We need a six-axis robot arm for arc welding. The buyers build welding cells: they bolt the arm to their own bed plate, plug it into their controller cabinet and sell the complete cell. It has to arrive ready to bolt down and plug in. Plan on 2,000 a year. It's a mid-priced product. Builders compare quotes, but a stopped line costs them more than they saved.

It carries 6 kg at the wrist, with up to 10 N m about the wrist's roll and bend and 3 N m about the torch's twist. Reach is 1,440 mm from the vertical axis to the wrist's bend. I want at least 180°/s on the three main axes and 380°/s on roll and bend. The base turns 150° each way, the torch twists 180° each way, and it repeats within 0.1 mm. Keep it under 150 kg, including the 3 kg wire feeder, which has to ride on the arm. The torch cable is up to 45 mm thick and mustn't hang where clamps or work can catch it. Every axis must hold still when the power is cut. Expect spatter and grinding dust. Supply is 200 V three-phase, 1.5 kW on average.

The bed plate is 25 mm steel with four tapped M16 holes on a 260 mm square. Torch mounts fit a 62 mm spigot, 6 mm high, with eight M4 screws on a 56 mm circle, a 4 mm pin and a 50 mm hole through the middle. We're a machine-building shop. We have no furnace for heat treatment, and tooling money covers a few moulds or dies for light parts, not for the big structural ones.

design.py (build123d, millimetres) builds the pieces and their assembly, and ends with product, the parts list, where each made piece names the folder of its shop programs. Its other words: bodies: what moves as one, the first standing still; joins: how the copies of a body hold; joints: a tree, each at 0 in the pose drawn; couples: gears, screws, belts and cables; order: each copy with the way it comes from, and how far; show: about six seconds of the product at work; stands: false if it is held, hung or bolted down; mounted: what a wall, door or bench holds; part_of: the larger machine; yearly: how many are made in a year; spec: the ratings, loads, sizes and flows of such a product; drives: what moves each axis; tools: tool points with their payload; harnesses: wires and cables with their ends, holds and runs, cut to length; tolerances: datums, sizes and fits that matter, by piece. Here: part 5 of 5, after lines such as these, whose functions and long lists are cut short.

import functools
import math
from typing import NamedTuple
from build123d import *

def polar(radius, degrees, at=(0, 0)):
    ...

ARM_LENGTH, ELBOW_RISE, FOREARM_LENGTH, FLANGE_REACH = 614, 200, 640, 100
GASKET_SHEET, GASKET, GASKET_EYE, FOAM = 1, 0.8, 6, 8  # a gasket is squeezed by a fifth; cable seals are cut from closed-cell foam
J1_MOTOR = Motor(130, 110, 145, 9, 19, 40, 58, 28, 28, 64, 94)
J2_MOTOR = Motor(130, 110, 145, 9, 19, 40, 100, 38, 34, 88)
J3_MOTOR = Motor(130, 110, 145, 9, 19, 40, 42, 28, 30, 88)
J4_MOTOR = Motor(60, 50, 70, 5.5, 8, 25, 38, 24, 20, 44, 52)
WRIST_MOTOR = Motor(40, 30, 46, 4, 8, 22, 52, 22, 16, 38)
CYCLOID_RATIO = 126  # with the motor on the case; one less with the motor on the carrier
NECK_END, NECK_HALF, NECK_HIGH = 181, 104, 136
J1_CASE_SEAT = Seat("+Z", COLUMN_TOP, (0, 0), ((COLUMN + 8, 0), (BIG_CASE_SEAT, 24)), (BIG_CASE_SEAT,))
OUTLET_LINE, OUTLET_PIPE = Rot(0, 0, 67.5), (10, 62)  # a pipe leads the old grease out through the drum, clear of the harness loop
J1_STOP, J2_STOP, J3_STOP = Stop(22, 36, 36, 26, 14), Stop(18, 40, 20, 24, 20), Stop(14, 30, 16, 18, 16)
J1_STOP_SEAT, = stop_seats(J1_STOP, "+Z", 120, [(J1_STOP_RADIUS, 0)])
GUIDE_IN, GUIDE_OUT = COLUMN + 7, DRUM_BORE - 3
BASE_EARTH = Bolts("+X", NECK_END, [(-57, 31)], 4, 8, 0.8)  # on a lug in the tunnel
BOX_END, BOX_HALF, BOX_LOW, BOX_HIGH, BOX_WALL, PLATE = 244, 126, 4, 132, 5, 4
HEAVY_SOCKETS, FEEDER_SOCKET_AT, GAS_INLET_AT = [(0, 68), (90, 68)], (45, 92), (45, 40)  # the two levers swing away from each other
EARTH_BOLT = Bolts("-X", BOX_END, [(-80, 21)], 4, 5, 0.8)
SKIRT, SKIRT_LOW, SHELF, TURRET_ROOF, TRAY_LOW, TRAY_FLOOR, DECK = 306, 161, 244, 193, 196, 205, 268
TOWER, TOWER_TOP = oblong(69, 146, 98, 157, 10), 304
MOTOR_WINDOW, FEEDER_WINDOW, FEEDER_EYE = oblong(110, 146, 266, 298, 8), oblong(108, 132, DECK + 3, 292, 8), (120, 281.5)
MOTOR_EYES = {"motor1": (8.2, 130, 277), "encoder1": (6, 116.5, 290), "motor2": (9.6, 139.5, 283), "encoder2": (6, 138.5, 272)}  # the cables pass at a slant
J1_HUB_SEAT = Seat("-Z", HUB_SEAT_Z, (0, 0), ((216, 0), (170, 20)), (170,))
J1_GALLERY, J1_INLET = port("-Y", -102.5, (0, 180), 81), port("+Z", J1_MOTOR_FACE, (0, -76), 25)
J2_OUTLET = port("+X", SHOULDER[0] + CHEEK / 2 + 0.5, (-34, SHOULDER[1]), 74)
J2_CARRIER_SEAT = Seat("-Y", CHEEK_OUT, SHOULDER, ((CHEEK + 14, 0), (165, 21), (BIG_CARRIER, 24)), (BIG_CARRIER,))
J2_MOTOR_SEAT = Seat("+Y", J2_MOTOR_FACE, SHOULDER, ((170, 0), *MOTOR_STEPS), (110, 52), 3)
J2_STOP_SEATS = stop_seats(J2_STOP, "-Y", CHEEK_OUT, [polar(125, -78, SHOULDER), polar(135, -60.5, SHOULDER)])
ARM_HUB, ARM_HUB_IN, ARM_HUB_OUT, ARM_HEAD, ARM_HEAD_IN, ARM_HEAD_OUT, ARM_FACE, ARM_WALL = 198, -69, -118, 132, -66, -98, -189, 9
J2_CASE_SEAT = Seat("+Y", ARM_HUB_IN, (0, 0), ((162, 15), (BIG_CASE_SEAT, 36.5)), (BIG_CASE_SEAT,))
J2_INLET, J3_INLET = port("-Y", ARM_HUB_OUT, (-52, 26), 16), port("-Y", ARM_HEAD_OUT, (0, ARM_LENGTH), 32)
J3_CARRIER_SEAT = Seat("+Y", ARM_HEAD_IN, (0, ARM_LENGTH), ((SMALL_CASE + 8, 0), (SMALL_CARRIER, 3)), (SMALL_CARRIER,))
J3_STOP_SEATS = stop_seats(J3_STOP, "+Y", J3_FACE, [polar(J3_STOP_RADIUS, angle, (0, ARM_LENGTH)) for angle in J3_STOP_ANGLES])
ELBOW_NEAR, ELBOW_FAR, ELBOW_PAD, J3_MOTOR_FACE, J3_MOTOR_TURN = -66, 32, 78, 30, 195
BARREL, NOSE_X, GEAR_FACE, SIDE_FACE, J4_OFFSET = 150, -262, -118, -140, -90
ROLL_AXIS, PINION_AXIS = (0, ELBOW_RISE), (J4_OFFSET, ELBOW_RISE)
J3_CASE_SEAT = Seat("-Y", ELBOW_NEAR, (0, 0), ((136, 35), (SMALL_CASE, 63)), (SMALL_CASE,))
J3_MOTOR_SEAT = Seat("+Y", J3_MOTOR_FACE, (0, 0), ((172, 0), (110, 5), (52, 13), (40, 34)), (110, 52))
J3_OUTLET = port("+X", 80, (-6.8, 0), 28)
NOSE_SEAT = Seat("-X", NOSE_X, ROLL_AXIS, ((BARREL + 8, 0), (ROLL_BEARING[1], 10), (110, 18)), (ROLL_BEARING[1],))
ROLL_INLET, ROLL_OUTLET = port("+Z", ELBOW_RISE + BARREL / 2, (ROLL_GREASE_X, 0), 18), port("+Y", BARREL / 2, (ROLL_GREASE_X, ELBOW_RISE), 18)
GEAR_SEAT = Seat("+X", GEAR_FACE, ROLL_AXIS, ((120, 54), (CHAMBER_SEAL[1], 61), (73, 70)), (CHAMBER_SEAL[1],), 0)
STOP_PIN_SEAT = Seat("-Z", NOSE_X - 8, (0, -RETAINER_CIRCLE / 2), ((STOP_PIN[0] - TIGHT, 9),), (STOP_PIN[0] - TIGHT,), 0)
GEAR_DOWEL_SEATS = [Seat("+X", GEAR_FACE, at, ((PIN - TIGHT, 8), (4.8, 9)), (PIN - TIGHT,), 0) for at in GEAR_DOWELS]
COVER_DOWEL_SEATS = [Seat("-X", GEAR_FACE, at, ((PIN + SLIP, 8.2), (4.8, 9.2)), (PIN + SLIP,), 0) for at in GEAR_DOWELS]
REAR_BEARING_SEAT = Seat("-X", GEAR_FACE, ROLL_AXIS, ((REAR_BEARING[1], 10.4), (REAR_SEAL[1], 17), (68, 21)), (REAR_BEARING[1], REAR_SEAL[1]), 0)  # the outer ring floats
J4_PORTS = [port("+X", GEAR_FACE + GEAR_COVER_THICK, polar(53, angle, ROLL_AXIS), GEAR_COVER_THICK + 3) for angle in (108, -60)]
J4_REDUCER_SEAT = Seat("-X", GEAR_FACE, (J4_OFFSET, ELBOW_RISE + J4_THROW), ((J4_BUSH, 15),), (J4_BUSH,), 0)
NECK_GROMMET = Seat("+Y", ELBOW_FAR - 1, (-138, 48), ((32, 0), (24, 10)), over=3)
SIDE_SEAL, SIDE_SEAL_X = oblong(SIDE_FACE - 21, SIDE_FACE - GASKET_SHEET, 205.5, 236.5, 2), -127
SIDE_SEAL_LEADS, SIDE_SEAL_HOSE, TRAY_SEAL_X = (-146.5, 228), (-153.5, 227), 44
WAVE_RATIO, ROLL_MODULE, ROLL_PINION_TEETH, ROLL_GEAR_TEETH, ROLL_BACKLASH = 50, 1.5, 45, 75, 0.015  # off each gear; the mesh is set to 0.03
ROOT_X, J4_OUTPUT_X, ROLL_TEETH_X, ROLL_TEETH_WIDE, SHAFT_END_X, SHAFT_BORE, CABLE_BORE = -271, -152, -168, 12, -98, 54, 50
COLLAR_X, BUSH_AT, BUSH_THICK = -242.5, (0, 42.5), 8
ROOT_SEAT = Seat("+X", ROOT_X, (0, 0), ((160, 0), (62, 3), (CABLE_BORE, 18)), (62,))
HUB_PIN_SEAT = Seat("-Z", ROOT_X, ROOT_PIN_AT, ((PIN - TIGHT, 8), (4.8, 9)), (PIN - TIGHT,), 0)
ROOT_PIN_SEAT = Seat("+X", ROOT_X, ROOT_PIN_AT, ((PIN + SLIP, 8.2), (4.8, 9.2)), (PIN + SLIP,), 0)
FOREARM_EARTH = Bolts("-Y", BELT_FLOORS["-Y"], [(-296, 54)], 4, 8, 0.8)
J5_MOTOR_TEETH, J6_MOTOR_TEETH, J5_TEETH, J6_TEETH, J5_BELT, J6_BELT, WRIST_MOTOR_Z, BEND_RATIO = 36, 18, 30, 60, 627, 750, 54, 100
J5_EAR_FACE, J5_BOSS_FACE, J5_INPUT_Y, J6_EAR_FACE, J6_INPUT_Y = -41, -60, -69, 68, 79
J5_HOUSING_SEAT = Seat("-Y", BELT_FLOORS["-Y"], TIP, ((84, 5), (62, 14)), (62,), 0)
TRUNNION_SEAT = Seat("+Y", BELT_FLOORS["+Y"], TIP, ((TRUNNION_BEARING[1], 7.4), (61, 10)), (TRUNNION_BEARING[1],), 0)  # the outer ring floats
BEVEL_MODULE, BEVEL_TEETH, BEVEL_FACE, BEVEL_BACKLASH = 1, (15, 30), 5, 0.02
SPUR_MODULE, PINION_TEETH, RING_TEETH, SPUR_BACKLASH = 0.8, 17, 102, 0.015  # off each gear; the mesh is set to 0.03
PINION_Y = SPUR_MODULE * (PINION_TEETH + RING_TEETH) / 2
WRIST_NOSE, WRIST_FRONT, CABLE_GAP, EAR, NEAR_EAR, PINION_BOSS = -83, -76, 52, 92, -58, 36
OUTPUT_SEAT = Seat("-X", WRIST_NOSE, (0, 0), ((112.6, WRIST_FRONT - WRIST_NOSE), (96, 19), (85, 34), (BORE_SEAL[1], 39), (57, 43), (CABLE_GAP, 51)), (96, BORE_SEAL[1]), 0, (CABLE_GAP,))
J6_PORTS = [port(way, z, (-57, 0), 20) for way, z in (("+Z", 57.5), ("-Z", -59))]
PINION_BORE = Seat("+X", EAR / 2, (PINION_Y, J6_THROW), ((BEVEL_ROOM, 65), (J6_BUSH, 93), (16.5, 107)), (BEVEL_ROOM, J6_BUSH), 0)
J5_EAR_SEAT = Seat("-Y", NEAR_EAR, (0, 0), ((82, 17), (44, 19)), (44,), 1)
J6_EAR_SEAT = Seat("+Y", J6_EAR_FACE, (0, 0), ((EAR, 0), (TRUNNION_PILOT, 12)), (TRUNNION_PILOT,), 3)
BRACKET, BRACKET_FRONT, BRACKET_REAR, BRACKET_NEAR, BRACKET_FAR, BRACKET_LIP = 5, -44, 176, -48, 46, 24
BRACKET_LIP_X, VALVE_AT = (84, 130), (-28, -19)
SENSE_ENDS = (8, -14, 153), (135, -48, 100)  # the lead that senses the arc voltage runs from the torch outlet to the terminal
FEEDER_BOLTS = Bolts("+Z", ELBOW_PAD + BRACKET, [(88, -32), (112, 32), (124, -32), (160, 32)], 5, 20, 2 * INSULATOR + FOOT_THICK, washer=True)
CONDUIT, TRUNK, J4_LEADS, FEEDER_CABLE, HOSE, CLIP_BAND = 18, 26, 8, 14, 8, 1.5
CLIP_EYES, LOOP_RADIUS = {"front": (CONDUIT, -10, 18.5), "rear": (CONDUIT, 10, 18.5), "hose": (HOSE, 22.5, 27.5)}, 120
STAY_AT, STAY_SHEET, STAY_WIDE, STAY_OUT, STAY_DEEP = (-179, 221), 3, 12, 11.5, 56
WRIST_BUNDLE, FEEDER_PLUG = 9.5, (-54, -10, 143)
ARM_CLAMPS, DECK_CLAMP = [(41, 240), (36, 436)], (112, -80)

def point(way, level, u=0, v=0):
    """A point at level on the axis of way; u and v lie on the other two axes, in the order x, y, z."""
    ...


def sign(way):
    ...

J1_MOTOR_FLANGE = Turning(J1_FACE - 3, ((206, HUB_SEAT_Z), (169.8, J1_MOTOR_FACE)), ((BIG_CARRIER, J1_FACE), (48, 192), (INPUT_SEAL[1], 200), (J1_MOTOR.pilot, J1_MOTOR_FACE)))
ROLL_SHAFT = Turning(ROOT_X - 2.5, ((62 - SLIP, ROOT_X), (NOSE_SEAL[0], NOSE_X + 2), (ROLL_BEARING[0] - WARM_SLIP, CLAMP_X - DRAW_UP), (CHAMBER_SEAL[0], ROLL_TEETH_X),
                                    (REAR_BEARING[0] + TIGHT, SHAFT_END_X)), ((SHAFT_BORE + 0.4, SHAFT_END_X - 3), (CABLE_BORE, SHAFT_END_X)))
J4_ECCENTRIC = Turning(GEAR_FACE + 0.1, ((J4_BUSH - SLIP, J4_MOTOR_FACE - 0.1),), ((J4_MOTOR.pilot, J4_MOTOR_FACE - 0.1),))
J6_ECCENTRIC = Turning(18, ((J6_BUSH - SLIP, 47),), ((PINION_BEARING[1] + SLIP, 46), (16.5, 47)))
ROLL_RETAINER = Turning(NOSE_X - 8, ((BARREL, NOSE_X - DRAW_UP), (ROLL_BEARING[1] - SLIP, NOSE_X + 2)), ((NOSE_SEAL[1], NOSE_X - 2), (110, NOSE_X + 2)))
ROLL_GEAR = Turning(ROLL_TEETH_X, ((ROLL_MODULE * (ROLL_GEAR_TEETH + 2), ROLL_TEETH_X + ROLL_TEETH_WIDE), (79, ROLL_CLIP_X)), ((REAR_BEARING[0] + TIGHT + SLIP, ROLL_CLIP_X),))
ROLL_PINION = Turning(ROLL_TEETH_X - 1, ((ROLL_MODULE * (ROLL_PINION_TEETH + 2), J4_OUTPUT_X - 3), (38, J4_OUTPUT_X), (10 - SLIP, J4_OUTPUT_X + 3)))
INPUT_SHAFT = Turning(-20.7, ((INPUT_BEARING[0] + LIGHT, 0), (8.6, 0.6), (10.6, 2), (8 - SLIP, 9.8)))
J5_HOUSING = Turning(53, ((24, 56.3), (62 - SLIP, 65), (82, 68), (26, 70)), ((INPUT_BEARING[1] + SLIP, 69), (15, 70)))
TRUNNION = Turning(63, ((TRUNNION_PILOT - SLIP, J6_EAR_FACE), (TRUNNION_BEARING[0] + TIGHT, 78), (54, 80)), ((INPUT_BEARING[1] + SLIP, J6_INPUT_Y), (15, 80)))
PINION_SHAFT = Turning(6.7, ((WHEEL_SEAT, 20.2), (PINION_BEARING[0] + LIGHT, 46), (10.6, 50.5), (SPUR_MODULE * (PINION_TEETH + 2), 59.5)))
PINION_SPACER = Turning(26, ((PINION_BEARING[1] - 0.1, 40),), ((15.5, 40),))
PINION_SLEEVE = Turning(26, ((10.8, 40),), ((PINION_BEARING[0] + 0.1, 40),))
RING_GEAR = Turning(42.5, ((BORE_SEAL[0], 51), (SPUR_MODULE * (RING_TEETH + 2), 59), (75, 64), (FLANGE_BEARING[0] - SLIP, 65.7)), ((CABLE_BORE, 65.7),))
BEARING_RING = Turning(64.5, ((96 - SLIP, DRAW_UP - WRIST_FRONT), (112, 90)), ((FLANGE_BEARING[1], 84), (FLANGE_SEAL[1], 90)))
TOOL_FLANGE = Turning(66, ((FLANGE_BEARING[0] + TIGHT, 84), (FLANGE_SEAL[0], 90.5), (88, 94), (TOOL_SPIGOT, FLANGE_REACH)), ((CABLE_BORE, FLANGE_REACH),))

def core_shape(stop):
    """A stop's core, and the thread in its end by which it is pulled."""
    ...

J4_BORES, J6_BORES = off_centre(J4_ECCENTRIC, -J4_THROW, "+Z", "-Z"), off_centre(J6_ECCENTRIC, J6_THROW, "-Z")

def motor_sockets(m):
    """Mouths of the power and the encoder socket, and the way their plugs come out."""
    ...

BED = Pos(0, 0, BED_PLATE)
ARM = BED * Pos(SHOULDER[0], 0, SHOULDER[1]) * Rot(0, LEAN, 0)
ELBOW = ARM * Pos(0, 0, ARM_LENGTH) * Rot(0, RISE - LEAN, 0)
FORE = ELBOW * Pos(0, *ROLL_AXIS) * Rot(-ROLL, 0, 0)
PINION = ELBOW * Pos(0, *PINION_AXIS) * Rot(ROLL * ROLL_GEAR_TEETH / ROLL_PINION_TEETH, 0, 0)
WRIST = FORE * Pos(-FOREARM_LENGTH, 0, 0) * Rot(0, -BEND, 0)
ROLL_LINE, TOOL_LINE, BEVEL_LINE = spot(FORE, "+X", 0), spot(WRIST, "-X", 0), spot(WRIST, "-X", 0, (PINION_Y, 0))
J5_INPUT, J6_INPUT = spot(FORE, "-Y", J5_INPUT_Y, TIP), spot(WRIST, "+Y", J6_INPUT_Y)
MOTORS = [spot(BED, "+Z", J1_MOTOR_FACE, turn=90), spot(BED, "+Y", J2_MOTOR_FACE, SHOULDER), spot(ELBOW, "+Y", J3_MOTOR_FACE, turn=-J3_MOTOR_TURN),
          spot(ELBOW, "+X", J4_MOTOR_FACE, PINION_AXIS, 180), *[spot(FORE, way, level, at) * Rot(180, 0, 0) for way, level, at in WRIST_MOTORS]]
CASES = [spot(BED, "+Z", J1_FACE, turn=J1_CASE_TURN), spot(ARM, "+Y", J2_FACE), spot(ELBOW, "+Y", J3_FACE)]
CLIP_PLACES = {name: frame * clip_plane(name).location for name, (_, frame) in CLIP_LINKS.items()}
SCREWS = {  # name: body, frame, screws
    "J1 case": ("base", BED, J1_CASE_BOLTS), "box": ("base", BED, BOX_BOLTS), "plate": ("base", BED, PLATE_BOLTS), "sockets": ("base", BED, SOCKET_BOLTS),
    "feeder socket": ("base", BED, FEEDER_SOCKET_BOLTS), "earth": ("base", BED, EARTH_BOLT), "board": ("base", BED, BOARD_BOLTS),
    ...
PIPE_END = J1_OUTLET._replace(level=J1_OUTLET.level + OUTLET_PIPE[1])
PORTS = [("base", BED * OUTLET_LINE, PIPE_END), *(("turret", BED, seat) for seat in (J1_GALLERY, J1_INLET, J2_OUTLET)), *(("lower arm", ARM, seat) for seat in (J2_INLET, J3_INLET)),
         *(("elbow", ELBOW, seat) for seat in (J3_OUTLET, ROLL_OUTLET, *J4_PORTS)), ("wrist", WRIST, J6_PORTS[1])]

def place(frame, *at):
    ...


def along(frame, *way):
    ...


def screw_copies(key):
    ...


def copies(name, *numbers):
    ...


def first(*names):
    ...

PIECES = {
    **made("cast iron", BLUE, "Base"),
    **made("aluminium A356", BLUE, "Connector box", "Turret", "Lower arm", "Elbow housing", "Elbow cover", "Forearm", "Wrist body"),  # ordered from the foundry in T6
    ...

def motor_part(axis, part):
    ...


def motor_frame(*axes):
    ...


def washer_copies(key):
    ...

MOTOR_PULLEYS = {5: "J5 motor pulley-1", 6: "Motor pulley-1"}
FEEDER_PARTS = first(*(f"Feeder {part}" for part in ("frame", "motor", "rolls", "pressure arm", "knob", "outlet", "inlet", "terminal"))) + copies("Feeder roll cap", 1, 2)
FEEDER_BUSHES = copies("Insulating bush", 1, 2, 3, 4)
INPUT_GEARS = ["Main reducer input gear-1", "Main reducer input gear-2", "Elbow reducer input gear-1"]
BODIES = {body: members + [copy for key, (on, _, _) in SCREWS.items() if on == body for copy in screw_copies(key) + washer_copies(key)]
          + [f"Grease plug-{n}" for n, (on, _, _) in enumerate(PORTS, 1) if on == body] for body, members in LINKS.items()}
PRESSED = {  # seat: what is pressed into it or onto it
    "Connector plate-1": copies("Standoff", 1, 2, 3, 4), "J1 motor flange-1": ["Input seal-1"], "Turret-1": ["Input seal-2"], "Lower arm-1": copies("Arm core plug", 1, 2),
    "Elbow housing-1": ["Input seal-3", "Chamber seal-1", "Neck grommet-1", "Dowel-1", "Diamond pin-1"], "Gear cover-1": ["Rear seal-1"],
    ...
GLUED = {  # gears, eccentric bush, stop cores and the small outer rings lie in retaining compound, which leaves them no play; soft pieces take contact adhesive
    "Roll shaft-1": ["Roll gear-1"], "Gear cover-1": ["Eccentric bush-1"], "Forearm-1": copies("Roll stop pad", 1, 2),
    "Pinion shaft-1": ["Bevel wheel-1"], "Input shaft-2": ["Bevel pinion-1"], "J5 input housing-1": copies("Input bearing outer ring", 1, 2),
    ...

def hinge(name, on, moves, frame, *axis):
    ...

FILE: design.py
JOINTS = [
    hinge("J1", "base", "turret", CASES[0], 0, 0, 1), hinge("J2", "turret", "lower arm", ARM, 0, -1, 0), hinge("J3", "lower arm", "elbow", ELBOW, 0, 1, 0),
    hinge("J4", "elbow", "forearm", FORE * Pos(NOSE_X, 0, 0), -1, 0, 0), hinge("J5", "forearm", "wrist", WRIST, 0, 1, 0), hinge("J6", "wrist", "flange", WRIST * Pos(WRIST_FRONT, 0, 0), -1, 0, 0),
    *[hinge(f"J{n} rotor", on, f"J{n} rotor", MOTORS[n - 1], 0, 0, way) for n, on, way in
      ((1, "turret", 1), (2, "turret", -1), (3, "elbow", 1), (4, "elbow", -1), (5, "forearm", 1), (6, "forearm", -1))],
    hinge("J4 pinion", "elbow", "J4 pinion", PINION * Pos(J4_OUTPUT_X, 0, 0), -1, 0, 0), hinge("J5 input", "forearm", "J5 input", J5_INPUT, 0, 0, -1),
    hinge("J6 input", "wrist", "J6 input", J6_INPUT, 0, 0, 1), hinge("J6 pinion", "wrist", "J6 pinion", BEVEL_LINE * Pos(0, 0, 33), 0, 0, 1),
]
COUPLES = [
    {"follows": "J1 rotor", "drive": "J1", "ratio": CYCLOID_RATIO - 1, "between": [INPUT_GEARS[0], "Main reducer carrier-1"], "unit": True},
    {"follows": "J2 rotor", "drive": "J2", "ratio": 1 - CYCLOID_RATIO, "between": [INPUT_GEARS[1], "Main reducer case-2"], "unit": True},
    {"follows": "J3 rotor", "drive": "J3", "ratio": -CYCLOID_RATIO, "between": [INPUT_GEARS[2], "Elbow reducer carrier-1"], "unit": True},
    {"follows": "J4 pinion", "drive": "J4", "ratio": -ROLL_GEAR_TEETH / ROLL_PINION_TEETH, "between": ["Roll pinion-1", "Roll gear-1"]},
    {"follows": "J4 rotor", "drive": "J4 pinion", "ratio": -WAVE_RATIO, "between": ["Roll wave generator-1", "Roll flexspline-1"], "unit": True},
    {"follows": "J5 input", "drive": "J5", "ratio": BEND_RATIO + 1, "between": ["Bend wave generator-1", "Bend circular spline-1"], "unit": True},
    {"follows": "J5 rotor", "drive": "J5 input", "between": [MOTOR_PULLEYS[5], "J5 pulley-1"], "belt": "J5 belt-1"},
    {"follows": "J6 pinion", "drive": "J6", "ratio": -RING_TEETH / PINION_TEETH, "between": ["Pinion shaft-1", "Ring gear-1"]},
    {"follows": "J6 input", "drive": "J6 pinion", "ratio": -BEVEL_TEETH[1] / BEVEL_TEETH[0], "between": ["Bevel pinion-1", "Bevel wheel-1"]},
    # a turn of J5 also turns the J6 input against the wrist; the controller cancels this, and the couples leave it out
    {"follows": "J6 rotor", "drive": "J6 input", "between": [MOTOR_PULLEYS[6], "J6 pulley-1"], "belt": "J6 belt-1"},
]
RATINGS = {1: (412, 1029, 230), 2: (412, 1029, 200), 3: (245, 612, 230), 4: (26, 55, 430), 5: (16, 34, 430), 6: (8, 16, 630)}  # rated and peak N m, degrees a second
DRIVES = [{"joint": f"J{n}", "by": [motor_part(n, "stator"), motor_part(n, "rotor")], "rated": rated, "peak": peak, "speed": speed, "brake": True, **({"with": "J5"} if n == 6 else {})}
          for n, (rated, peak, speed) in RATINGS.items()]


def put(names, frame=None, way="+Z", travel=60):
    step = {"put": [names] if isinstance(names, str) else names}
    return {**step, "from": along(frame, *point(way, sign(way))), "travel": travel} if frame is not None else step


def fasten(*keys):
    return [put(names, SCREWS[key][1], SCREWS[key][2].way, {"J1 motor": 160, "root top": 190}.get(key, SCREWS[key][2].length + 2))
            for key in keys for names in (washer_copies(key), screw_copies(key)) if names]


def plug(*seats):
    return [put(f"Grease plug-{n}", frame, seat.way, 10) for n, (_, frame, seat) in enumerate(PORTS, 1) if seat in seats]


def rings(name, n=1):
    return [f"{name} bearing inner ring-{n}", f"{name} bearing outer ring-{n}"]


def group(name, *steps):
    return {"group": name, "steps": list(steps)}


def whole_motor(axis):
    return motor_frame(axis) + [motor_part(axis, "rotor")]


def fit_main_motor(n):
    frame = MOTORS[n - 1]
    return [put(f"Input seal-{n}", frame), group(f"J{n} motor", put(whole_motor(n)), put(INPUT_GEARS[n - 1], frame, "-Z"), *fasten(f"J{n} input gear")),
            {"put": ["@J1 motor"], "path": [[0, 0, 110], [50, 0, 0], [0, 0, 330]]} if n == 1 else put(f"@J{n} motor", frame, travel=100), *fasten(f"J{n} motor")]


def fit_stops(name, way, *numbers):
    return [put(copies(f"{name} {part}", *numbers), BED, way) for part in ("core", "buffer")]


def fit_clip(name, copy):
    return [put(copy, CLIP_PLACES[name]), *fasten(f"{name} clip")]


def input_group(axis, housing, stack, gears):
    n, frame = axis - 4, (J5_INPUT, J6_INPUT)[axis - 5]
    return [group(f"J{axis} input", put(housing), *[put(part, frame, "-Z") for part in stack], put(f"Input shaft-{n}", frame), *[put(part, frame, "-Z") for part in gears],
                  put(f"End washer-{n}", frame, "-Z"), *fasten(f"J{axis} gear end"), put(f"Pulley key-{n}", frame, "+X", 10)), put(f"@J{axis} input", frame)]


def fit_wrist_drive(axis):
    n, frame, shaft = axis - 4, MOTORS[axis - 1], (J5_INPUT, J6_INPUT)[axis - 5]
    return [group(f"J{axis} motor", put(whole_motor(axis)), put(f"Motor plate-{n}", frame, "-Z"), *fasten(f"J{axis} motor"), put(MOTOR_PULLEYS[axis], frame, "-Z"),
                  put(f"Pulley set screw-{n}", frame, "+X", 8)), put(f"@J{axis} motor", frame, "-Z", 120), *fasten(f"J{axis} plate"),
            put(f"J{axis} pulley-1", shaft), put(f"J{axis} belt-1", shaft), put(f"J{axis} pulley flange-1", shaft), *fasten(f"J{axis} pulley end")]


# The gear cover, the roll retainer, the J4 motor, the J5 reducer, both input housings, the flange housing and all plugs are set in liquid sealant, and each gear room is filled with grease
ORDER = [
    put("Base-1"), *fit_clip("base", "Trunk clip-1"), put("Loop guide-1", BED, travel=160), *fasten("loop guide"), *fit_stops("Base stop", "+Z", 1), put("Dust seal-1", BED),
    put("Pipe grommet-1", BED * OUTLET_LINE, "+X"), put("Grease pipe-1", BED * OUTLET_LINE, "+X", 70), *plug(PIPE_END), put("Case O-ring-1", BED),
    put(first("Main reducer case", "Main reducer carrier"), BED), *fasten("J1 case", "base earth", "site earth"),
    put(copies("Anchor washer", 1, 2, 3, 4), BED), put(copies("Anchor screw", 1, 2, 3, 4), BED),
    put("Box gasket-1", BED, "+X"), put("Connector box-1", BED, "+X"), *fasten("box"), put("Carrier O-ring-1", BED),
    group("motor flange", put("J1 motor flange-1"), *plug(J1_GALLERY, J1_INLET)),
    group("turret", put("Turret-1"), put("@motor flange", BED, "-Z"), *fasten("J1 hub"), *fit_clip("turret", "Trunk clip-2"), *fit_clip("tray", "Conduit clip-1"),
          *plug(J2_OUTLET), *fit_stops("Stop", "-Y", 1, 2), *fasten("tray wall")),
    put("@turret", BED), *fasten("J1 carrier"), *fit_main_motor(1),
    put("Carrier O-ring-2", BED, "-Y"), put(["Main reducer case-2", "Main reducer carrier-2"], BED, "-Y"), *fasten("J2 carrier"), *fit_main_motor(2),
    put("Case O-ring-2", BED, "-Y"), put("Lower arm-1", BED, "-Y"), *fasten("J2 case"), *plug(J2_INLET, J3_INLET), put(copies("Arm core plug", 1, 2), BED, "+Y"),
    *fit_clip("arm low", "Conduit clip-2"), *fit_clip("arm high", "Conduit clip-3"), *fit_stops("Elbow stop", "+Y", 1, 2),
    group("elbow", put("Elbow housing-1"), put("Elbow O-ring-1", BED, "-Y"), put(first("Elbow reducer case", "Elbow reducer carrier"), BED, "-Y"), *fasten("J3 case"),
          put("Elbow gasket-1", BED, "-Y"), put("Grease nipple-1", ELBOW), put("Neck grommet-1", BED, "+Y"), put("Chamber seal-1", ELBOW, "+X", 70), put(first("Dowel", "Diamond pin"), ELBOW, "+X"),
          *fit_clip("elbow", "Conduit clip-4"), *fit_clip("J4 leads", "Lead clip-1"), put("Harness stay-1", BED, "-Y"), *fasten("stay"), *plug(J3_OUTLET, ROLL_OUTLET), put("Arm head O-ring-1", BED, "-Y")),
    put("@elbow", BED, "+Y"), *fasten("J3 carrier"), *fit_main_motor(3),
    group("roll shaft", put("Roll shaft-1"), put(rings("Roll"), ROLL_LINE, travel=170), put("Roll clamp ring-1", ROLL_LINE, travel=160), *fasten("roll clamp"),
          put("Guide tube-1", ROLL_LINE, "-Z", 180), put("Harness bush-1", ROLL_LINE, travel=160), put("Roll gear key-1", ROLL_LINE, "+X", 10), put("Diamond pin-2", ROLL_LINE, "-Z"),
          put("Nose wear sleeve-1", ROLL_LINE, "-Z"), put("Chamber wear sleeve-1", ROLL_LINE, travel=100)),
    put("@roll shaft", ELBOW, "-X", 170), group("retainer", put("Roll retainer-1"), put(first("Nose seal", "Stop pin"), ELBOW, "-X")), put("@retainer", ELBOW, "-X"), *fasten("retainer"),
    put("Roll gear-1", ELBOW, "+X", 80), put(copies("Roll shaft circlip", 1, 2), ELBOW, "+X"), put(rings("Rear"), ELBOW, "+X"), put("Rear wear sleeve-1", ELBOW, "+X"),
    group("J4 drive", put("Gear cover-1"), put("Rear seal-1", ELBOW, "-X"), *plug(*J4_PORTS), put("Eccentric bush-1", ELBOW, "-X"),
          put(first("Roll circular spline", "Roll flexspline"), ELBOW, "-X"), *fasten("J4 reducer"), put("Roll pinion-1", ELBOW, "-X"), *fasten("roll pinion")),
    put("@J4 drive", ELBOW, "+X"), *fasten("gear cover"),  # the mesh is set here, with the reducer's screws eased
    group("J4 motor", put(whole_motor(4)), put("Roll wave generator-1", ELBOW, "-X"), put("Generator washer-1", ELBOW, "-X"), *fasten("generator")),
    put("@J4 motor", ELBOW, "+X"), *fasten("J4 motor"),
    group("forearm", put("Forearm-1"), put(copies("Roll stop pad", 1, 2), ELBOW, "+X")), put("@forearm", ELBOW, "-X"), *fasten("root", "root top", "forearm earth"),
    put(copies("Access plug", 1, 2), FORE, "-X", 20),
    group("flange", put("Flange housing-1"), put(rings("Flange", 1), TOOL_LINE, "-Z"), put(rings("Flange", 2), TOOL_LINE, "-Z"), put("Flange seal-1", TOOL_LINE),
          put("Tool flange-1", TOOL_LINE), put("Ring gear-1", TOOL_LINE, "-Z"), *fasten("ring gear")),
    group("pinion", put("Pinion cartridge-1"), put(rings("Pinion", 1), BEVEL_LINE, "-Z"), put(first("Pinion spacer", "Pinion sleeve"), BEVEL_LINE, "-Z"), put(rings("Pinion", 2), BEVEL_LINE, "-Z"),
          put("Pinion shaft-1", BEVEL_LINE), put("Wheel key-1", BEVEL_LINE, "+X", 10)),
    group("wrist", put("Wrist body-1"), put("@pinion", WRIST, "+X", 110), put("Bore seal-1", TOOL_LINE), put("@flange", TOOL_LINE), *fasten("flange housing"),
          put("Spacer set screw-1", WRIST, "+Y", 12),  # once the cartridge is turned to set the mesh
          {"put": ["Wheel shim-1"], "path": [along(BEVEL_LINE, 0.45, 0, 0), along(BEVEL_LINE, 0, 0, -70)]},  # both bevel gears are tried dry on their shims, then bonded
          put("Bevel wheel-1", BEVEL_LINE, "-Z", 70), put("Wheel washer-1", BEVEL_LINE, "-Z"), *fasten("bevel wheel"), put("Wrist plug-1", WRIST, "+X"),
          *plug(*J6_PORTS), put("Filler plug-1", WRIST, travel=10), *fasten("bevel vents"),
          put(first("Bend circular spline", "Bend flexspline"), WRIST, "-Y"), *fasten("J5 output")),
    put("@wrist", FORE, "-X", 130), *input_group(5, "J5 input housing-1", [rings("Input", 1), first("Inner spacer ring", "Outer spacer ring"), rings("Input", 2), "Input circlip-1"], ["Bend wave generator-1"]), *fasten("J5 housing"),
    *input_group(6, "Wrist trunnion-1", [rings("Trunnion"), rings("Bevel", 1), ["Inner spacer ring-2", "Outer spacer ring-2"], rings("Bevel", 2), "Bevel circlip-1"], first("Bevel shim", "Bevel pinion")),
    *fasten("trunnion"), *fit_wrist_drive(5), *fit_wrist_drive(6),
    put("Feeder bracket-1", ELBOW, travel=30), *fasten("bracket"), put("Gas valve-1", ELBOW, travel=30), *fasten("valve"),
    put("Feeder insulator-1", ELBOW, travel=30), put(FEEDER_PARTS, ELBOW),
    *[{"put": names[k::2], "path": [along(ELBOW, 0, 0, lift), [0, aside, 0]]}
      for names, lift in ((FEEDER_BUSHES, 12), (washer_copies("feeder"), 2), (screw_copies("feeder"), FEEDER_BOLTS.length + 1)) for k, aside in enumerate((-180, 120))],
    group("connector plate", put("Connector plate-1"), put(copies("Standoff", 1, 2, 3, 4), BED, "+X"), put(first("Power socket", "Encoder socket", "Feeder socket", "Gas inlet"), BED, "+X"),
          put("Battery board-1", BED, "-X"), *fasten("sockets", "feeder socket", "board", "earth")),
    put(first("Tray seal", "Deck seal"), BED, travel=70), put("Tower seal-1", BED, "-X", 20), put("Feeder cable seal-1", BED, "-Y", 20),
    put(first("Snout seal", "Side seal"), BED, "-Y"), put("Plate gasket-1", BED, "+X"),
    put("@connector plate", BED, "+X"), *fasten("plate"), put("Turret cover-1", BED), *fasten("deck"), put("Arm cover-1", BED, "-Y"), *fasten("arm cover"),
    put("Cable clamp-1", BED), *fasten("deck clamp"), put(copies("Cable clamp", 2, 3), BED, "-Y"), *fasten("arm clamps"), put("Elbow cover-1", BED, "-Y"), *fasten("hood"),
    put("Gauge plug-1", FORE, "+Y", 20),  # once the J5 zero is set
    put("Cover gasket-1", FORE, "-Y"), put("Near cover-1", FORE, "-Y"), *fasten("near cover"), put("Cover gasket-2", FORE, "+Y"), put("Far cover-1", FORE, "+Y"), *fasten("far cover"),
]


# ---------------------------------------------------------------- Wiring
# The controller stands in a cabinet of its own. It holds the amplifiers, the supplies with their fuses and the stop buttons, whose contactor cuts
# the amplifiers and the brake supply, so that the spring brakes fall in. Its cables end at the connector plate. Torch, wire and welding current come with the welding source.
#   rail                    source                              current            load and way
#   200 V, three-phase      amplifiers 1 to 6, power socket     MOTOR_AMPS         motors J1 to J6: pins 6n-5 to 6n-2, motor cable n
#   24 V brakes             brake outputs 1 to 6, power socket  0.3 to 0.6 A each  brakes J1 to J6: pins 6n-1 and 6n, motor cable n
#   5 V and serial data     encoder inputs 1 to 6               0.1 A each         encoder link, battery board, screened encoder cable n
#   3.6 V back-up           lithium cell on the battery board   0.2 mA in all      encoder cable n
#   24 V feeder and valve   welding source, feeder socket       2.5 A and 0.2 A    feeder cable, valve lead
#   earth                   power socket                                           each motor's frame, and the earth screws on base, connector plate and forearm
#   screens                 encoder socket, connector plate                        battery board (FG), drain wire of encoder cable n, encoder's case
# At the reducers' peak torques J1 to J3 draw 18.4, 15.7 and 10.8 A. Their phases take the 40 A contacts of the power socket, and plugs of 28, 28 and 14 A at the motors.
# The arm harness ends under the elbow cover in two plug pairs. To renew the wrist harness, wrist motors and forearm come off; shaft and gears stay, and the plugs pass the slot in the hub.
MOTOR_AMPS = {1: 7.4, 2: 9.7, 3: 5.1, 4: 1.6, 5: 0.9, 6: 0.9}
MOTOR_WIRES, BRAKE_WIRE = {1: 1.5, 2: 2.5, 3: 1}, 0.34  # mm2; fine-stranded single wires, which bear the bend of the J1 loop, sleeved wherever they lie in the open
MOTOR_CABLES = {4: (0.34, 5), 5: (0.34, 5), 6: (0.34, 5)}  # mm2, diameter; beyond the plug pairs the wrist motors have sleeved single wires
MOTOR_CORES = (("U", "red"), ("V", "white"), ("W", "black"), ("PE", "green-yellow"), ("BK+", "orange"), ("BK-", "blue"))
ENCODER_CORES = (("+5V", "red"), ("GND", "black"), ("VBAT", "orange"), ("GND", "brown"), ("S{}P", "blue"), ("S{}N", "white"), ("FG", "grey"))  # the last is the screen's drain wire
LINK_NETS = ["VIN", "GND", "VIN", "GND", *(f"S{n}{pole}" for n in MOTOR_AMPS for pole in "PN"), "FG", "FG"]
FEEDER_CORES = (("FEED+", "red", 2.5), ("FEED-", "black", 2.5), ("TACHO+", "white", 0.1), ("TACHO-", "brown", 0.1), ("GAS+", "orange", 0.2), ("GAS-", "blue", 0.2))
SOCKET_BACK = BOX_END + PLATE - 8


def end(on, by, frame, at, out, **more):
    return {"on": on, "by": by, "at": place(frame, *at), "out": along(frame, *out), **more}


def hold(frame, at, way, **more):
    return {"at": place(frame, *at), "along": along(frame, *Vector(way).normalized()), **more}


def led(frame, *points):
    return [place(frame, *at) for at in points]

def tower_eye(cable):
    return TOWER[0][0] + FOAM / 2, *MOTOR_EYES[cable][1:]


def motor_plugs(n, m):
    frame, (power, signal, out) = MOTORS[n - 1], motor_sockets(m)
    plugs = ("M23" if n < 3 else "M17", "M12 8") if n < 4 else ("M12 power", "M8 8") if n == 4 else ("Micro-Fit 2x3", "JST GH 7")  # sealed where they stand in the open
    more = {"row": along(frame, *((0, 1, 0) if n < 5 else (1, 0, 0))), "keyed": "by the length of its branch", **({"fitted_in_place": True, "after": LAST_PLUG} if n < 5 else {})}
    return {f"motor{n}": end(motor_part(n, "brake" if n < 5 else "encoder"), plugs[0], frame, power, out, **more),
            f"encoder{n}": end(motor_part(n, "encoder"), plugs[1], frame, signal, out, **more)}


def plug_pairs(other, way):
    """One side of the two plug pairs under the elbow cover."""
    return {name: {"by": by, "at": place(ELBOW, *at), "out": along(ELBOW, way, 0, 0), "row": along(ELBOW, 0, 0, 1), "body": "elbow", "mates": f"{other}.{name}", "after": LAST_PLUG}
            for name, by, at in (("wrist_power", "Micro-Fit 2x7", (-186, -157, 216)), ("wrist_signal", "DF11 2x7", (-196, -171, 204)))}


def motor_nets(n):
    """Net, pin of the power socket, pin of the motor, colour and current of each core."""
    return [(core if core == "PE" else f"M{n}{core}", 6 * n - 6 + pin, pin, colour, MOTOR_AMPS[n] if pin < 4 else 0 if pin == 4 else 0.6 if n < 4 else 0.3)
            for pin, (core, colour) in enumerate(MOTOR_CORES, 1)]


def encoder_cable(n, start, first_pin, finish, last_pin=0):
    return {"kind": f"7x{0.14 if n < 3 else 0.08} screened robot cable", "d": 5 if n < 3 else 3.6, "from": start, "to": finish,
            "cores": [[net.format(n), str(first_pin + pin), str(last_pin + pin), colour, 0.1] for pin, (net, colour) in enumerate(ENCODER_CORES, 1)]}


LAST_PLUG = "Feeder frame-1"  # the arm harness waits coiled in the turret's tray until the arm stands
POWER_AT, ENCODER_AT = HEAVY_SOCKETS
PIN_ROWS = (-22, -7.5, 7.5, 17.5, 22, 26.5)  # a module of 7 contacts each for J1 to J3, and one of 17 for J4 to J6
SPARE_ROWS = {22: -3, 37: 12}  # the seventh contacts of the J2 and J3 modules take the earths of the J4 motor and the forearm
ENDS = {
    "power": end("Power socket-1", "ferrule", BED, (SOCKET_BACK, *POWER_AT), (-1, 0, 0),
                 pins={**{name: place(BED, SOCKET_BACK, POWER_AT[0] - 15, POWER_AT[1] + z) for name, z in (("PE", -34), ("PE2", 34))},
                       **{str(k + 1): place(BED, SOCKET_BACK, POWER_AT[0] + 4 * (k % 6) - 10, POWER_AT[1] + (SPARE_ROWS.get(k + 1) or PIN_ROWS[k // 6])) for k in range(37)}}),
    "base_earth": end("Base-1", "ring M4", BED, (NECK_END, *BASE_EARTH.points[0]), (0, 0, 1), row=[1, 0, 0]),
    "earth": end("Connector plate-1", "ring M4", BED, (BOX_END, *EARTH_BOLT.points[0]), (0, 1, 0), row=[-1, 0, 0]),
    "main_axes": {"board": "Battery board-1", "ref": "J2"},
    "wrist_axes": {"board": "Battery board-1", "ref": "J3"},
    "source": end("Feeder socket-1", "solder", BED, (SOCKET_BACK, *FEEDER_SOCKET_AT), (-1, 0, 0), row=[0, 1, 0], pitch=2.5),
    "jacket": hold(BED, point("-Y", 135, *FEEDER_EYE), (0, -1, 0), body="turret", by="strip", after=LAST_PLUG),  # crimp splices join the feeder's wires to its jacketed cable here
    "feeder": end("Feeder frame-1", "M17", ELBOW, FEEDER_PLUG, (0, -1, 0), fitted_in_place=True, after=LAST_PLUG),
    "gas": end("Gas inlet-1", "fitting", BED, (SOCKET_BACK - 2, *GAS_INLET_AT), (-1, 0, 0)),
    "valve": end("Gas valve-1", "fitting", ELBOW, (VALVE_AT[0] - 30, VALVE_AT[1], ELBOW_PAD + BRACKET + 14), (-1, 0, 0), after=LAST_PLUG),
    **{name: plug for n, m in enumerate((J1_MOTOR, J2_MOTOR, J3_MOTOR, J4_MOTOR), 1) for name, plug in motor_plugs(n, m).items()},
    **plug_pairs("Wrist harness", 1),
}
for angled, way in (("motor1", [1, 0, 0]), ("encoder1", [1, 0, 0]), ("motor3", [0, 1, 0]),
                    ("motor4", along(ELBOW, *point("+Y", 0, *polar(1, 150)))), ("encoder4", along(ELBOW, *point("+Y", 0, *polar(1, 115))))):
    ENDS[angled].update(exit=way, row=list(Vector(way).cross(Vector(ENDS[angled]["out"]))))
CONDUIT_CLIPS = {"tray": "Conduit clip-1", "arm low": "Conduit clip-2", "arm high": "Conduit clip-3", "elbow": "Conduit clip-4"}
HOLDS = {
    **{name: hold(CLIP_PLACES[name], (0, 0, TRUNK / 2 + CLIP_BAND), (1, 0, 0), by=f"Trunk clip-{n}", after=step)
       for n, (name, step) in enumerate((("base", "Connector box-1"), ("turret", "@turret")), 1)},  # the second is latched through the tray's window
    **{f"{name} {eye}": hold(CLIP_PLACES[name], (-1.5, *at), (1, 0, 0), by=clip, after=LAST_PLUG) for name, clip in CONDUIT_CLIPS.items() for eye, (_, *at) in CLIP_EYES.items()},
    "deck": hold(BED, (*DECK_CLAMP, DECK + PLATE + FEEDER_CABLE / 2), (0, -1, 0), by="Cable clamp-1", after="Cable clamp-1"),
    **{f"clamp {n}": hold(ARM, (x, ARM_FACE - PLATE - FEEDER_CABLE / 2, z), (0, 0, 1), by=f"Cable clamp-{n}", after=f"Cable clamp-{n}") for n, (x, z) in enumerate(ARM_CLAMPS, 2)},
    "J4 leads": hold(CLIP_PLACES["J4 leads"], (0, 0, J4_LEADS / 2 + CLIP_BAND + 0.1), (1, 0, 0), by="Lead clip-1", after=LAST_PLUG),
    "box fork": hold(BED, (120, 54, 34), (-0.78, 0.58, -0.2)),
    "tray fork": hold(BED, (121, 24, 194), (0.15, -0.85, 0.5)),
    "tower fork": hold(BED, (160, 108, 232), (-0.65, 0.7, 0.25)),
    "neck fork": hold(ELBOW, (NECK_GROMMET.at[0], 50, NECK_GROMMET.at[1]), (-0.2, 1, -0.1)),
}
J1_LOOP = led(BED, *[(*polar((GUIDE_IN + GUIDE_OUT) / 4, angle), z) for angle, z in ((100, 26), (150, 28), (182, 50), (192, 101), (182, 152), (150, 174), (100, 176))])
# three turns, so that the coil neither grips the shaft at one end of the travel nor outgrows its room at the other
J4_LOOP = led(ELBOW, *[(-193 - 1.5 * k, *polar(49, 115 - 49 * k, ROLL_AXIS)) for k in range(22)]) + led(FORE, (COLLAR_X + 17, -26, 40), (COLLAR_X + 11, -4, 42))


def up_the_arm(eye, shoulder, elbow):
    """The way of a conduit or the hose from the tray, past the shoulder hub, under the arm cover and past the elbow."""
    _, aside, out = CLIP_EYES[eye]
    bow = [place(BED, x + aside * u, y - out - aside * v, z + aside * w) for x, y, z, u, v, w in (
        (-36, -122, 268, 0.3, 0.8, 0.5), (-90, -141, 336, 0.8, 0.4, 0.5), (-124, -149, 430, 1, 0, 0.1), (-106, -149, 520, 0.9, 0, -0.5), (-50, -148, 590, 0.7, 0, -0.7))]
    rise = led(ARM, *[(x + aside, y - out, z + aside * w) for x, y, z, w in ((30, -153, 500, 0), (0, -150, 590, 0.4), (-60, -142, 660, 0.7))])
    return [f"tray {eye}", shoulder, *bow, f"arm low {eye}", 151, f"arm high {eye}", elbow, *rise, f"elbow {eye}"]


RUNS = [
    {"via": ["power", 158, *led(BED, (205, 4, 62), (160, 24, 46)), "box fork"], "cover": "ties"},
    ["power", 120, *led(BED, (205, -18, 50), (215, -42, 28)), "earth"],
    ["power", 116, *led(BED, (205, -26, 78), (187, -54, 68)), "base_earth"],
    ["main_axes", 180, *led(BED, (192, -40, 48), (160, 6, 34)), "box fork"],
    ["wrist_axes", 185, *led(BED, (192, -48, 78), (160, -6, 54)), "box fork"],
    ["source", 160, *led(BED, (205, 42, 82), (165, 36, 60)), "box fork"],
    ["gas", 148, *led(BED, (195, 42, 36), (160, 40, 32)), "box fork"],
    {"via": ["box fork", 58, "base"], "cover": "ties"},
    {"via": ["base", 680, *J1_LOOP, "turret"], "cover": "sleeve"},  # the cables lie loose and greased in it
    {"via": ["turret", 90, "tray fork"], "cover": "ties"},
    {"via": ["tray fork", 290, *led(BED, (132, -28, 226), (165, -50, 234), (190, -20, 232), (176, 60, 228)), "tower fork"], "cover": "ties"},
    ["tower fork", 100, *led(BED, (128, 140, 250), (120, 145, 272)), "jacket"],
    ["jacket", 215, "deck", 680, *led(BED, (100, -160, 280), (50, -215, 266), (-20, -222, 268), (-73, -215, 340), (-84, -212, 420), (-62, -205, 540)), "clamp 2", 197, "clamp 3", 490,
     *led(ARM, (46, -200, 520), (54, -198, 610), (44, -182, 700), (-5, -150, 755), (-52, -105, 758)), "feeder"],
    {"via": ["tower fork", 170, *led(BED, (115, 126, 258), tower_eye("motor1")), "motor1"], "cover": "sleeve"},
    ["tower fork", 195, *led(BED, (115, 124, 266), tower_eye("encoder1"), (40, 98, 302)), "encoder1"],
    {"via": ["tower fork", 330, *led(BED, (115, 136, 256), tower_eye("motor2"), (40, 120, 330), (46, 107, 410)), "motor2"], "cover": "sleeve"},
    ["tower fork", 355, *led(BED, (115, 136, 270), tower_eye("encoder2"), (30, 143, 340), (10, 143, 420)), "encoder2"],
    {"via": ["tray fork", 218, *led(BED, (122, -35, 224), (100, -90, 232), (68, -115, 233)), "tray front"], "cover": "ties"},
    {"via": ["tray fork", 238, *led(BED, (130, -35, 224), (112, -100, 232), (72, -133, 233)), "tray rear"], "cover": "ties"},
    ["tray fork", 257, *led(BED, (136, -35, 228), (122, -108, 240), (75, -146, 242)), "tray hose"],
    {"via": up_the_arm("front", 590, 436), "cover": "conduit 13"},
    {"via": up_the_arm("rear", 572, 442), "cover": "conduit 13"},
    up_the_arm("hose", 566, 450),
    {"via": ["elbow hose", 340, *led(ELBOW, (-140, -162, 210), (SIDE_SEAL_X + FOAM / 2, *SIDE_SEAL_HOSE), (-96, -162, 208), (-88, -146, 170), (-88, -100, 160),
                                     (-92, -52, 150), (-100, -28, 122), (-84, -19, 99)), "valve"], "cover": "sleeve"},  # against spatter
    {"via": ["elbow front", 372, *led(ELBOW, (-180, -157, 192), (-210, -130, 190), (-208, -88, 158), (-208, -48, 146), (-200, -24, 122), (-168, -18, 80), (-140, 5, 50)), "neck fork"],
     "cover": "sleeve"},
    {"via": ["neck fork", 200, *led(ELBOW, (-140, 90, 26), (-138, 135, 0), (-122, 152, -22)), "motor3"], "cover": "sleeve"},
    ["neck fork", 150, *led(ELBOW, (-142, 85, 26), (-138, 108, -18)), "encoder3"],
    ["elbow rear", 61, *led(ELBOW, (-152, -152, 200)), "J4 leads"],
    ["J4 leads", 80, *led(ELBOW, (-112, -147, 229)), "motor4"],
    ["J4 leads", 116, *led(ELBOW, (-105, -144, 234), (-66, -146, 232)), "encoder4"],
    ["elbow rear", 65, *led(ELBOW, (-156, -160, 206)), "wrist_power"],
    ["elbow front", 58, *led(ELBOW, (-168, -165, 190)), "wrist_signal"],
]
WRIST_ENDS = {**plug_pairs("Arm harness", -1), **motor_plugs(5, WRIST_MOTOR), **motor_plugs(6, WRIST_MOTOR),
              "earth": end("Forearm-1", "ring M4", FORE, point(FOREARM_EARTH.way, FOREARM_EARTH.level, *FOREARM_EARTH.points[0]), (-1, 0, 0), row=along(FORE, 0, -1, 0), after="@forearm")}
WRIST_HOLDS = {
    "stay": hold(ELBOW, (STAY_AT[0] - STAY_OUT - STAY_SHEET - WRIST_BUNDLE / 2 - 0.2, SIDE_FACE + STAY_DEEP - 8, STAY_AT[1]), (0, 1, 0), tie="Harness stay-1"),
    "bush": hold(FORE, (COLLAR_X - 2, *BUSH_AT), (-1, 0, 0), by="Harness bush-1"),
    "wrist fork": hold(FORE, (-295, -12, 42), (-0.45, -0.9, 0)),
}
WRIST_RUNS = [  # the motors' tails reach out of the forearm, where they are plugged
    ["wrist_power", 80, *led(ELBOW, (-207, -142, 218)), "stay"],
    ["wrist_signal", 100, *led(ELBOW, (-214, -150, 213), (-206, -120, 218)), "stay"],
    {"via": ["stay", 1015, *J4_LOOP, "bush", 55, "wrist fork"], "cover": "sleeve"},
    ["wrist fork", 80, *led(FORE, (-314, -36, 44), (-320, -62, 52)), "earth"],
    ["wrist fork", 125, *led(FORE, (-316, -38, 40), (-322, -62, 40), (-330, -70, 50), (-330, -56, 60)), "motor6"],
    ["wrist fork", 130, *led(FORE, (-308, -34, 58), (-317, -54, 69), (-328, -73, 60), (-336, -64, 45), (-331, -46, 46)), "encoder6"],
    *[["wrist fork", 215, *led(FORE, (-312, -36, 38), (-345, -36, 38), (-355, -15, z), (-355, 35, z), (-368, 52, z)), plug] for z, plug in ((60, "motor5"), (38, "encoder5"))],
]
WRIST_WIRES = [[net, f"wrist_power.{a - 24}", f"motor{n}.{b}", f"AWG24 flex {colour}", amps] for n in (5, 6) for net, a, b, colour, amps in motor_nets(n)]
BOND = "AWG18 flex green-yellow"
HARNESSES = [
    {"name": "Arm harness", "after": "Connector box-1", "ends": ENDS, "holds": HOLDS, "runs": RUNS,
     "wires": [["PE", "power.PE", "earth.1", "2.5 mm2 green-yellow"], ["PE", "power.PE2", "base_earth.1", "2.5 mm2 green-yellow"], ["PE", "power.37", "wrist_power.13", BOND],
               *([net, f"power.{a}", f"motor{n}.{b}", f"{BRAKE_WIRE if 'BK' in net else area} mm2 flex 600 V {colour}", amps]
                 for n, area in MOTOR_WIRES.items() for net, a, b, colour, amps in motor_nets(n)),
               *([net, f"source.{pin}", f"jacket.{pin}", f"AWG22 flex {colour}", amps] for pin, (net, colour, amps) in enumerate(FEEDER_CORES, 1))],
     "cables": [*({"kind": f"6x{area} robot cable 600 V", "d": d, "from": "power", "to": f"motor{n}" if n < 5 else "wrist_power",
                   "cores": [[net, str(a), str(b if n < 5 else a - 24), colour, amps] for net, a, b, colour, amps in motor_nets(n)]} for n, (area, d) in MOTOR_CABLES.items()),
                *(encoder_cable(n, "main_axes", 7 * (n - 1), f"encoder{n}") for n in (1, 2, 3)), encoder_cable(4, "wrist_axes", 0, "encoder4"),
                *(encoder_cable(n, "wrist_axes", 7 * (n - 4), "wrist_signal", 7 * (n - 5)) for n in (5, 6)),
                {"kind": "6x0.75 spatter-proof robot cable", "d": FEEDER_CABLE, "from": "jacket", "to": "feeder",
                 "cores": [[net, str(pin), str(pin), colour, amps] for pin, (net, colour, amps) in enumerate(FEEDER_CORES, 1)]},
                {"kind": "white PU hose 8x5", "d": HOSE, "from": "gas", "to": "valve"}]},
    {"name": "Wrist harness", "after": "@roll shaft", "ends": WRIST_ENDS, "holds": WRIST_HOLDS, "runs": WRIST_RUNS,
     "wires": [["PE", "wrist_power.13", "earth.1", BOND], *WRIST_WIRES],
     "cables": [encoder_cable(n, "wrist_signal", 7 * (n - 5), f"encoder{n}") for n in (5, 6)]},
    {"name": "Encoder link", "after": "Battery board-1",
     "ends": {"socket": end("Encoder socket-1", "ferrule", BED, (SOCKET_BACK, *ENCODER_AT), (-1, 0, 0), row=[0, 0, 1], pitch=2.5), "board": {"board": "Battery board-1", "ref": "J1"}},
     "runs": [{"via": ["socket", 215, *led(BED, (205, 86, 80), (198, 50, 107), (198, 0, 107), (200, -34, 90)), "board"], "cover": "twisted"}],
     "wires": [[net, f"socket.{pin}", f"board.{pin}", "AWG26 " + (("black", "red") if pin < 5 else ("white", "blue"))[pin % 2], 0.3 if pin < 5 else 0.02] for pin, net in enumerate(LINK_NETS, 1)]},
    {"name": "Valve lead", "after": "Feeder frame-1",
     "ends": {"feeder": end("Feeder frame-1", "JST XH 2", ELBOW, (FEEDER_PLUG[0], FEEDER_PLUG[1] + 19, FEEDER_PLUG[2]), (0, 1, 0), row=along(ELBOW, 1, 0, 0)),
              "coil": end("Gas valve-1", "lead", ELBOW, (VALVE_AT[0], VALVE_AT[1] + 13, ELBOW_PAD + BRACKET + 34), (0, 1, 0), row=along(ELBOW, 0, 0, 1), pitch=2)},
     "runs": [["feeder", 100, *led(ELBOW, (-45, 36, 130)), "coil"]],
     "wires": [[net, f"feeder.{pin}", f"coil.{pin}", f"AWG22 {colour}", amps] for pin, (net, colour, amps) in enumerate(FEEDER_CORES[-2:], 1)]},
    {"name": "Sense lead", "after": "Feeder terminal-1",
     "ends": {"outlet": end("Feeder frame-1", "lead", ELBOW, SENSE_ENDS[0], (0, -1, 0)), "terminal": end("Feeder terminal-1", "lead", ELBOW, SENSE_ENDS[1], (-1, 0, 0))},
     "runs": [["outlet", 168, *led(ELBOW, (8, -36, 132), (36, -46, 104), (80, -48, 98)), "terminal"]],
     "wires": [["SENSE", "outlet.1", "terminal.1", "2.5 mm2 silicone black", 0.1]]},
]


def closely_held(*seats, position=0.05):
    """Grade 7 on the pilots and bearing seats of a piece, with their true position. Pressed seats are drawn at the middle of their band."""
    return {"general": "ISO 2768-mK", "features": [
        {"at": list(point(s.way, s.level - sign(s.way) * (mouth + 1.2), *s.at)), "d": d, "size": "H7" if d == round(d) else "JS7", "position": position if d < 90 else 0.1, "ra": 1.6}
        for s in seats for (_, mouth), (d, _) in zip(((0, 0), *s.steps), s.steps) if d in s.fits]}


def journals(shape, *steps, seats=(), grade=6, fit="js"):
    """A close grade on these outside steps of a turned piece, and on these bores."""
    rounds = [(*shape.outside[k], fit) for k in steps] + [(d, z, "H" if d == round(d) else "JS") for d, z in (shape.inside[k] for k in seats)]
    return {"general": "ISO 2768-fH", "features": [{"at": [0, 0, z - 1.2], "d": d, "size": f"{band}{grade}", "position": 0.04, "ra": 0.8} for d, z, band in rounds]}


def faces(within, *points):
    """The faces through these points, placed within so much."""
    return {"general": "ISO 2768-fH", "features": [{"at": list(at), "place": within} for at in points]}


def both(drawing, *more):
    return {**drawing, "features": [feature for part in (drawing, *more) for feature in part["features"]]}


TOLERANCES = {
    "Base": closely_held(J1_CASE_SEAT, J1_STOP_SEAT), "Turret": closely_held(J1_HUB_SEAT, J2_CARRIER_SEAT, J2_MOTOR_SEAT, *J2_STOP_SEATS),
    "Lower arm": closely_held(J2_CASE_SEAT, J3_CARRIER_SEAT, *J3_STOP_SEATS, position=0.1),
    "Elbow housing": both(closely_held(J3_CASE_SEAT, J3_MOTOR_SEAT, NOSE_SEAT, GEAR_SEAT), closely_held(*GEAR_DOWEL_SEATS, position=0.04)),
    "Gear cover": both(closely_held(REAR_BEARING_SEAT, J4_REDUCER_SEAT), closely_held(*COVER_DOWEL_SEATS, position=0.04)),
    "Forearm": closely_held(ROOT_SEAT, ROOT_PIN_SEAT, J5_HOUSING_SEAT, TRUNNION_SEAT),
    "Wrist body": both(closely_held(OUTPUT_SEAT, PINION_BORE, J5_EAR_SEAT, J6_EAR_SEAT), faces(0.05, (-J6_ECCENTRIC.outside[0][1], PINION_Y + 10, 0), (20, J6_EAR_FACE, 0))),
    "J1 motor flange": journals(J1_MOTOR_FLANGE, 1, seats=(0, 2, 3), grade=7), "Roll shaft": both(journals(ROLL_SHAFT, 0, 1, 2, 3, 4), closely_held(HUB_PIN_SEAT)),
    "Wrist trunnion": both(journals(TRUNNION, 0, 1, seats=[0]), faces(0.05, (16, 0, J6_EAR_FACE), (8.7, 0, J6_INPUT_Y))),
    "Input shaft": journals(INPUT_SHAFT, 0, 3), "Pinion shaft": journals(PINION_SHAFT, 0, 1),
    "Roll gear": journals(ROLL_GEAR, seats=[0]), "Roll pinion": journals(ROLL_PINION, 2), "Ring gear": journals(RING_GEAR, 0, 3),
    "Tool flange": both(journals(TOOL_FLANGE, 0), journals(TOOL_FLANGE, 3, grade=7, fit="h")), "Flange housing": journals(BEARING_RING, 0, seats=[0]), "Roll retainer": both(journals(ROLL_RETAINER, 1), closely_held(STOP_PIN_SEAT)),
    "J5 input housing": journals(J5_HOUSING, 1, seats=[0]), "Eccentric bush": both(journals(J4_ECCENTRIC, 0), closely_held(J4_BORES[0])),
    "Pinion cartridge": both(journals(J6_ECCENTRIC, 0), closely_held(*J6_BORES), faces(0.05, *((9, 0, z) for _, z in J6_ECCENTRIC.inside))),
    **{name: faces(0.02, *((shape.outside[0][0] / 2 - 0.7, 0, z) for z in (shape.start, shape.outside[0][1]))) for name, shape in (("Pinion spacer", PINION_SPACER), ("Pinion sleeve", PINION_SLEEVE))},
    **{name: journals(core_shape(stop)[0], 0, grade=8) for name, stop in (("Base stop core", J1_STOP), ("Stop core", J2_STOP), ("Elbow stop core", J3_STOP))},
}

product = {
    "name": "Six-axis arc welding robot arm",
    "yearly": 2000,
    "pieces": PIECES,
    "bodies": BODIES,
    "joins": [[copy, seat, how] for how, seats in (("press", PRESSED), ("glue", GLUED)) for seat, held in seats.items() for copy in held],
    "joints": JOINTS,
    "couples": COUPLES,
    "drives": DRIVES,
    "tools": [{"on": "Tool flange-1", "at": place(WRIST, -FLANGE_REACH, 0, 0), "payload_kg": 6}],
    "harnesses": HARNESSES,
    "order": ORDER,
    "show": [
        {"move": {"J1": -35, "J2": 58, "J3": -12, "J4": -37, "J5": 36, "J6": -110}, "seconds": 1.5},
        {"move": {"J1": 0, "J2": 46, "J3": -28, "J4": -8, "J5": 42, "J6": 0}, "seconds": 1.2, "steady": True},
        {"move": {"J1": 35, "J2": 58, "J3": -12, "J4": 23, "J5": 36, "J6": 110}, "seconds": 1.2, "steady": True},
        {"move": {"J1": 42, "J2": 68, "J3": 6, "J4": 63, "J5": 16, "J6": 200}, "seconds": 1},
        {"move": {"J1": 0, "J2": 0, "J3": 0, "J4": 0, "J5": 0, "J6": 0}, "seconds": 1.5},
    ],
    "stands": False,
    "mounted": ["Base-1"],
    "part_of": "welding cell",  # its bed plate has the tapped holes for the four anchor screws
    "tolerances": TOLERANCES,
    "spec": {"grams": 134000, "volts": 200, "watts": 1500,  # 130 kg, and 4 kg for the feeder on its bracket
             "flows": [{"of": "argon", "bar": 4, "in": place(BED, BOX_END + PLATE + 18, *GAS_INLET_AT), "out": place(ELBOW, VALVE_AT[0] + 24, VALVE_AT[1], ELBOW_PAD + BRACKET + 14), "bore": 4}]},
}
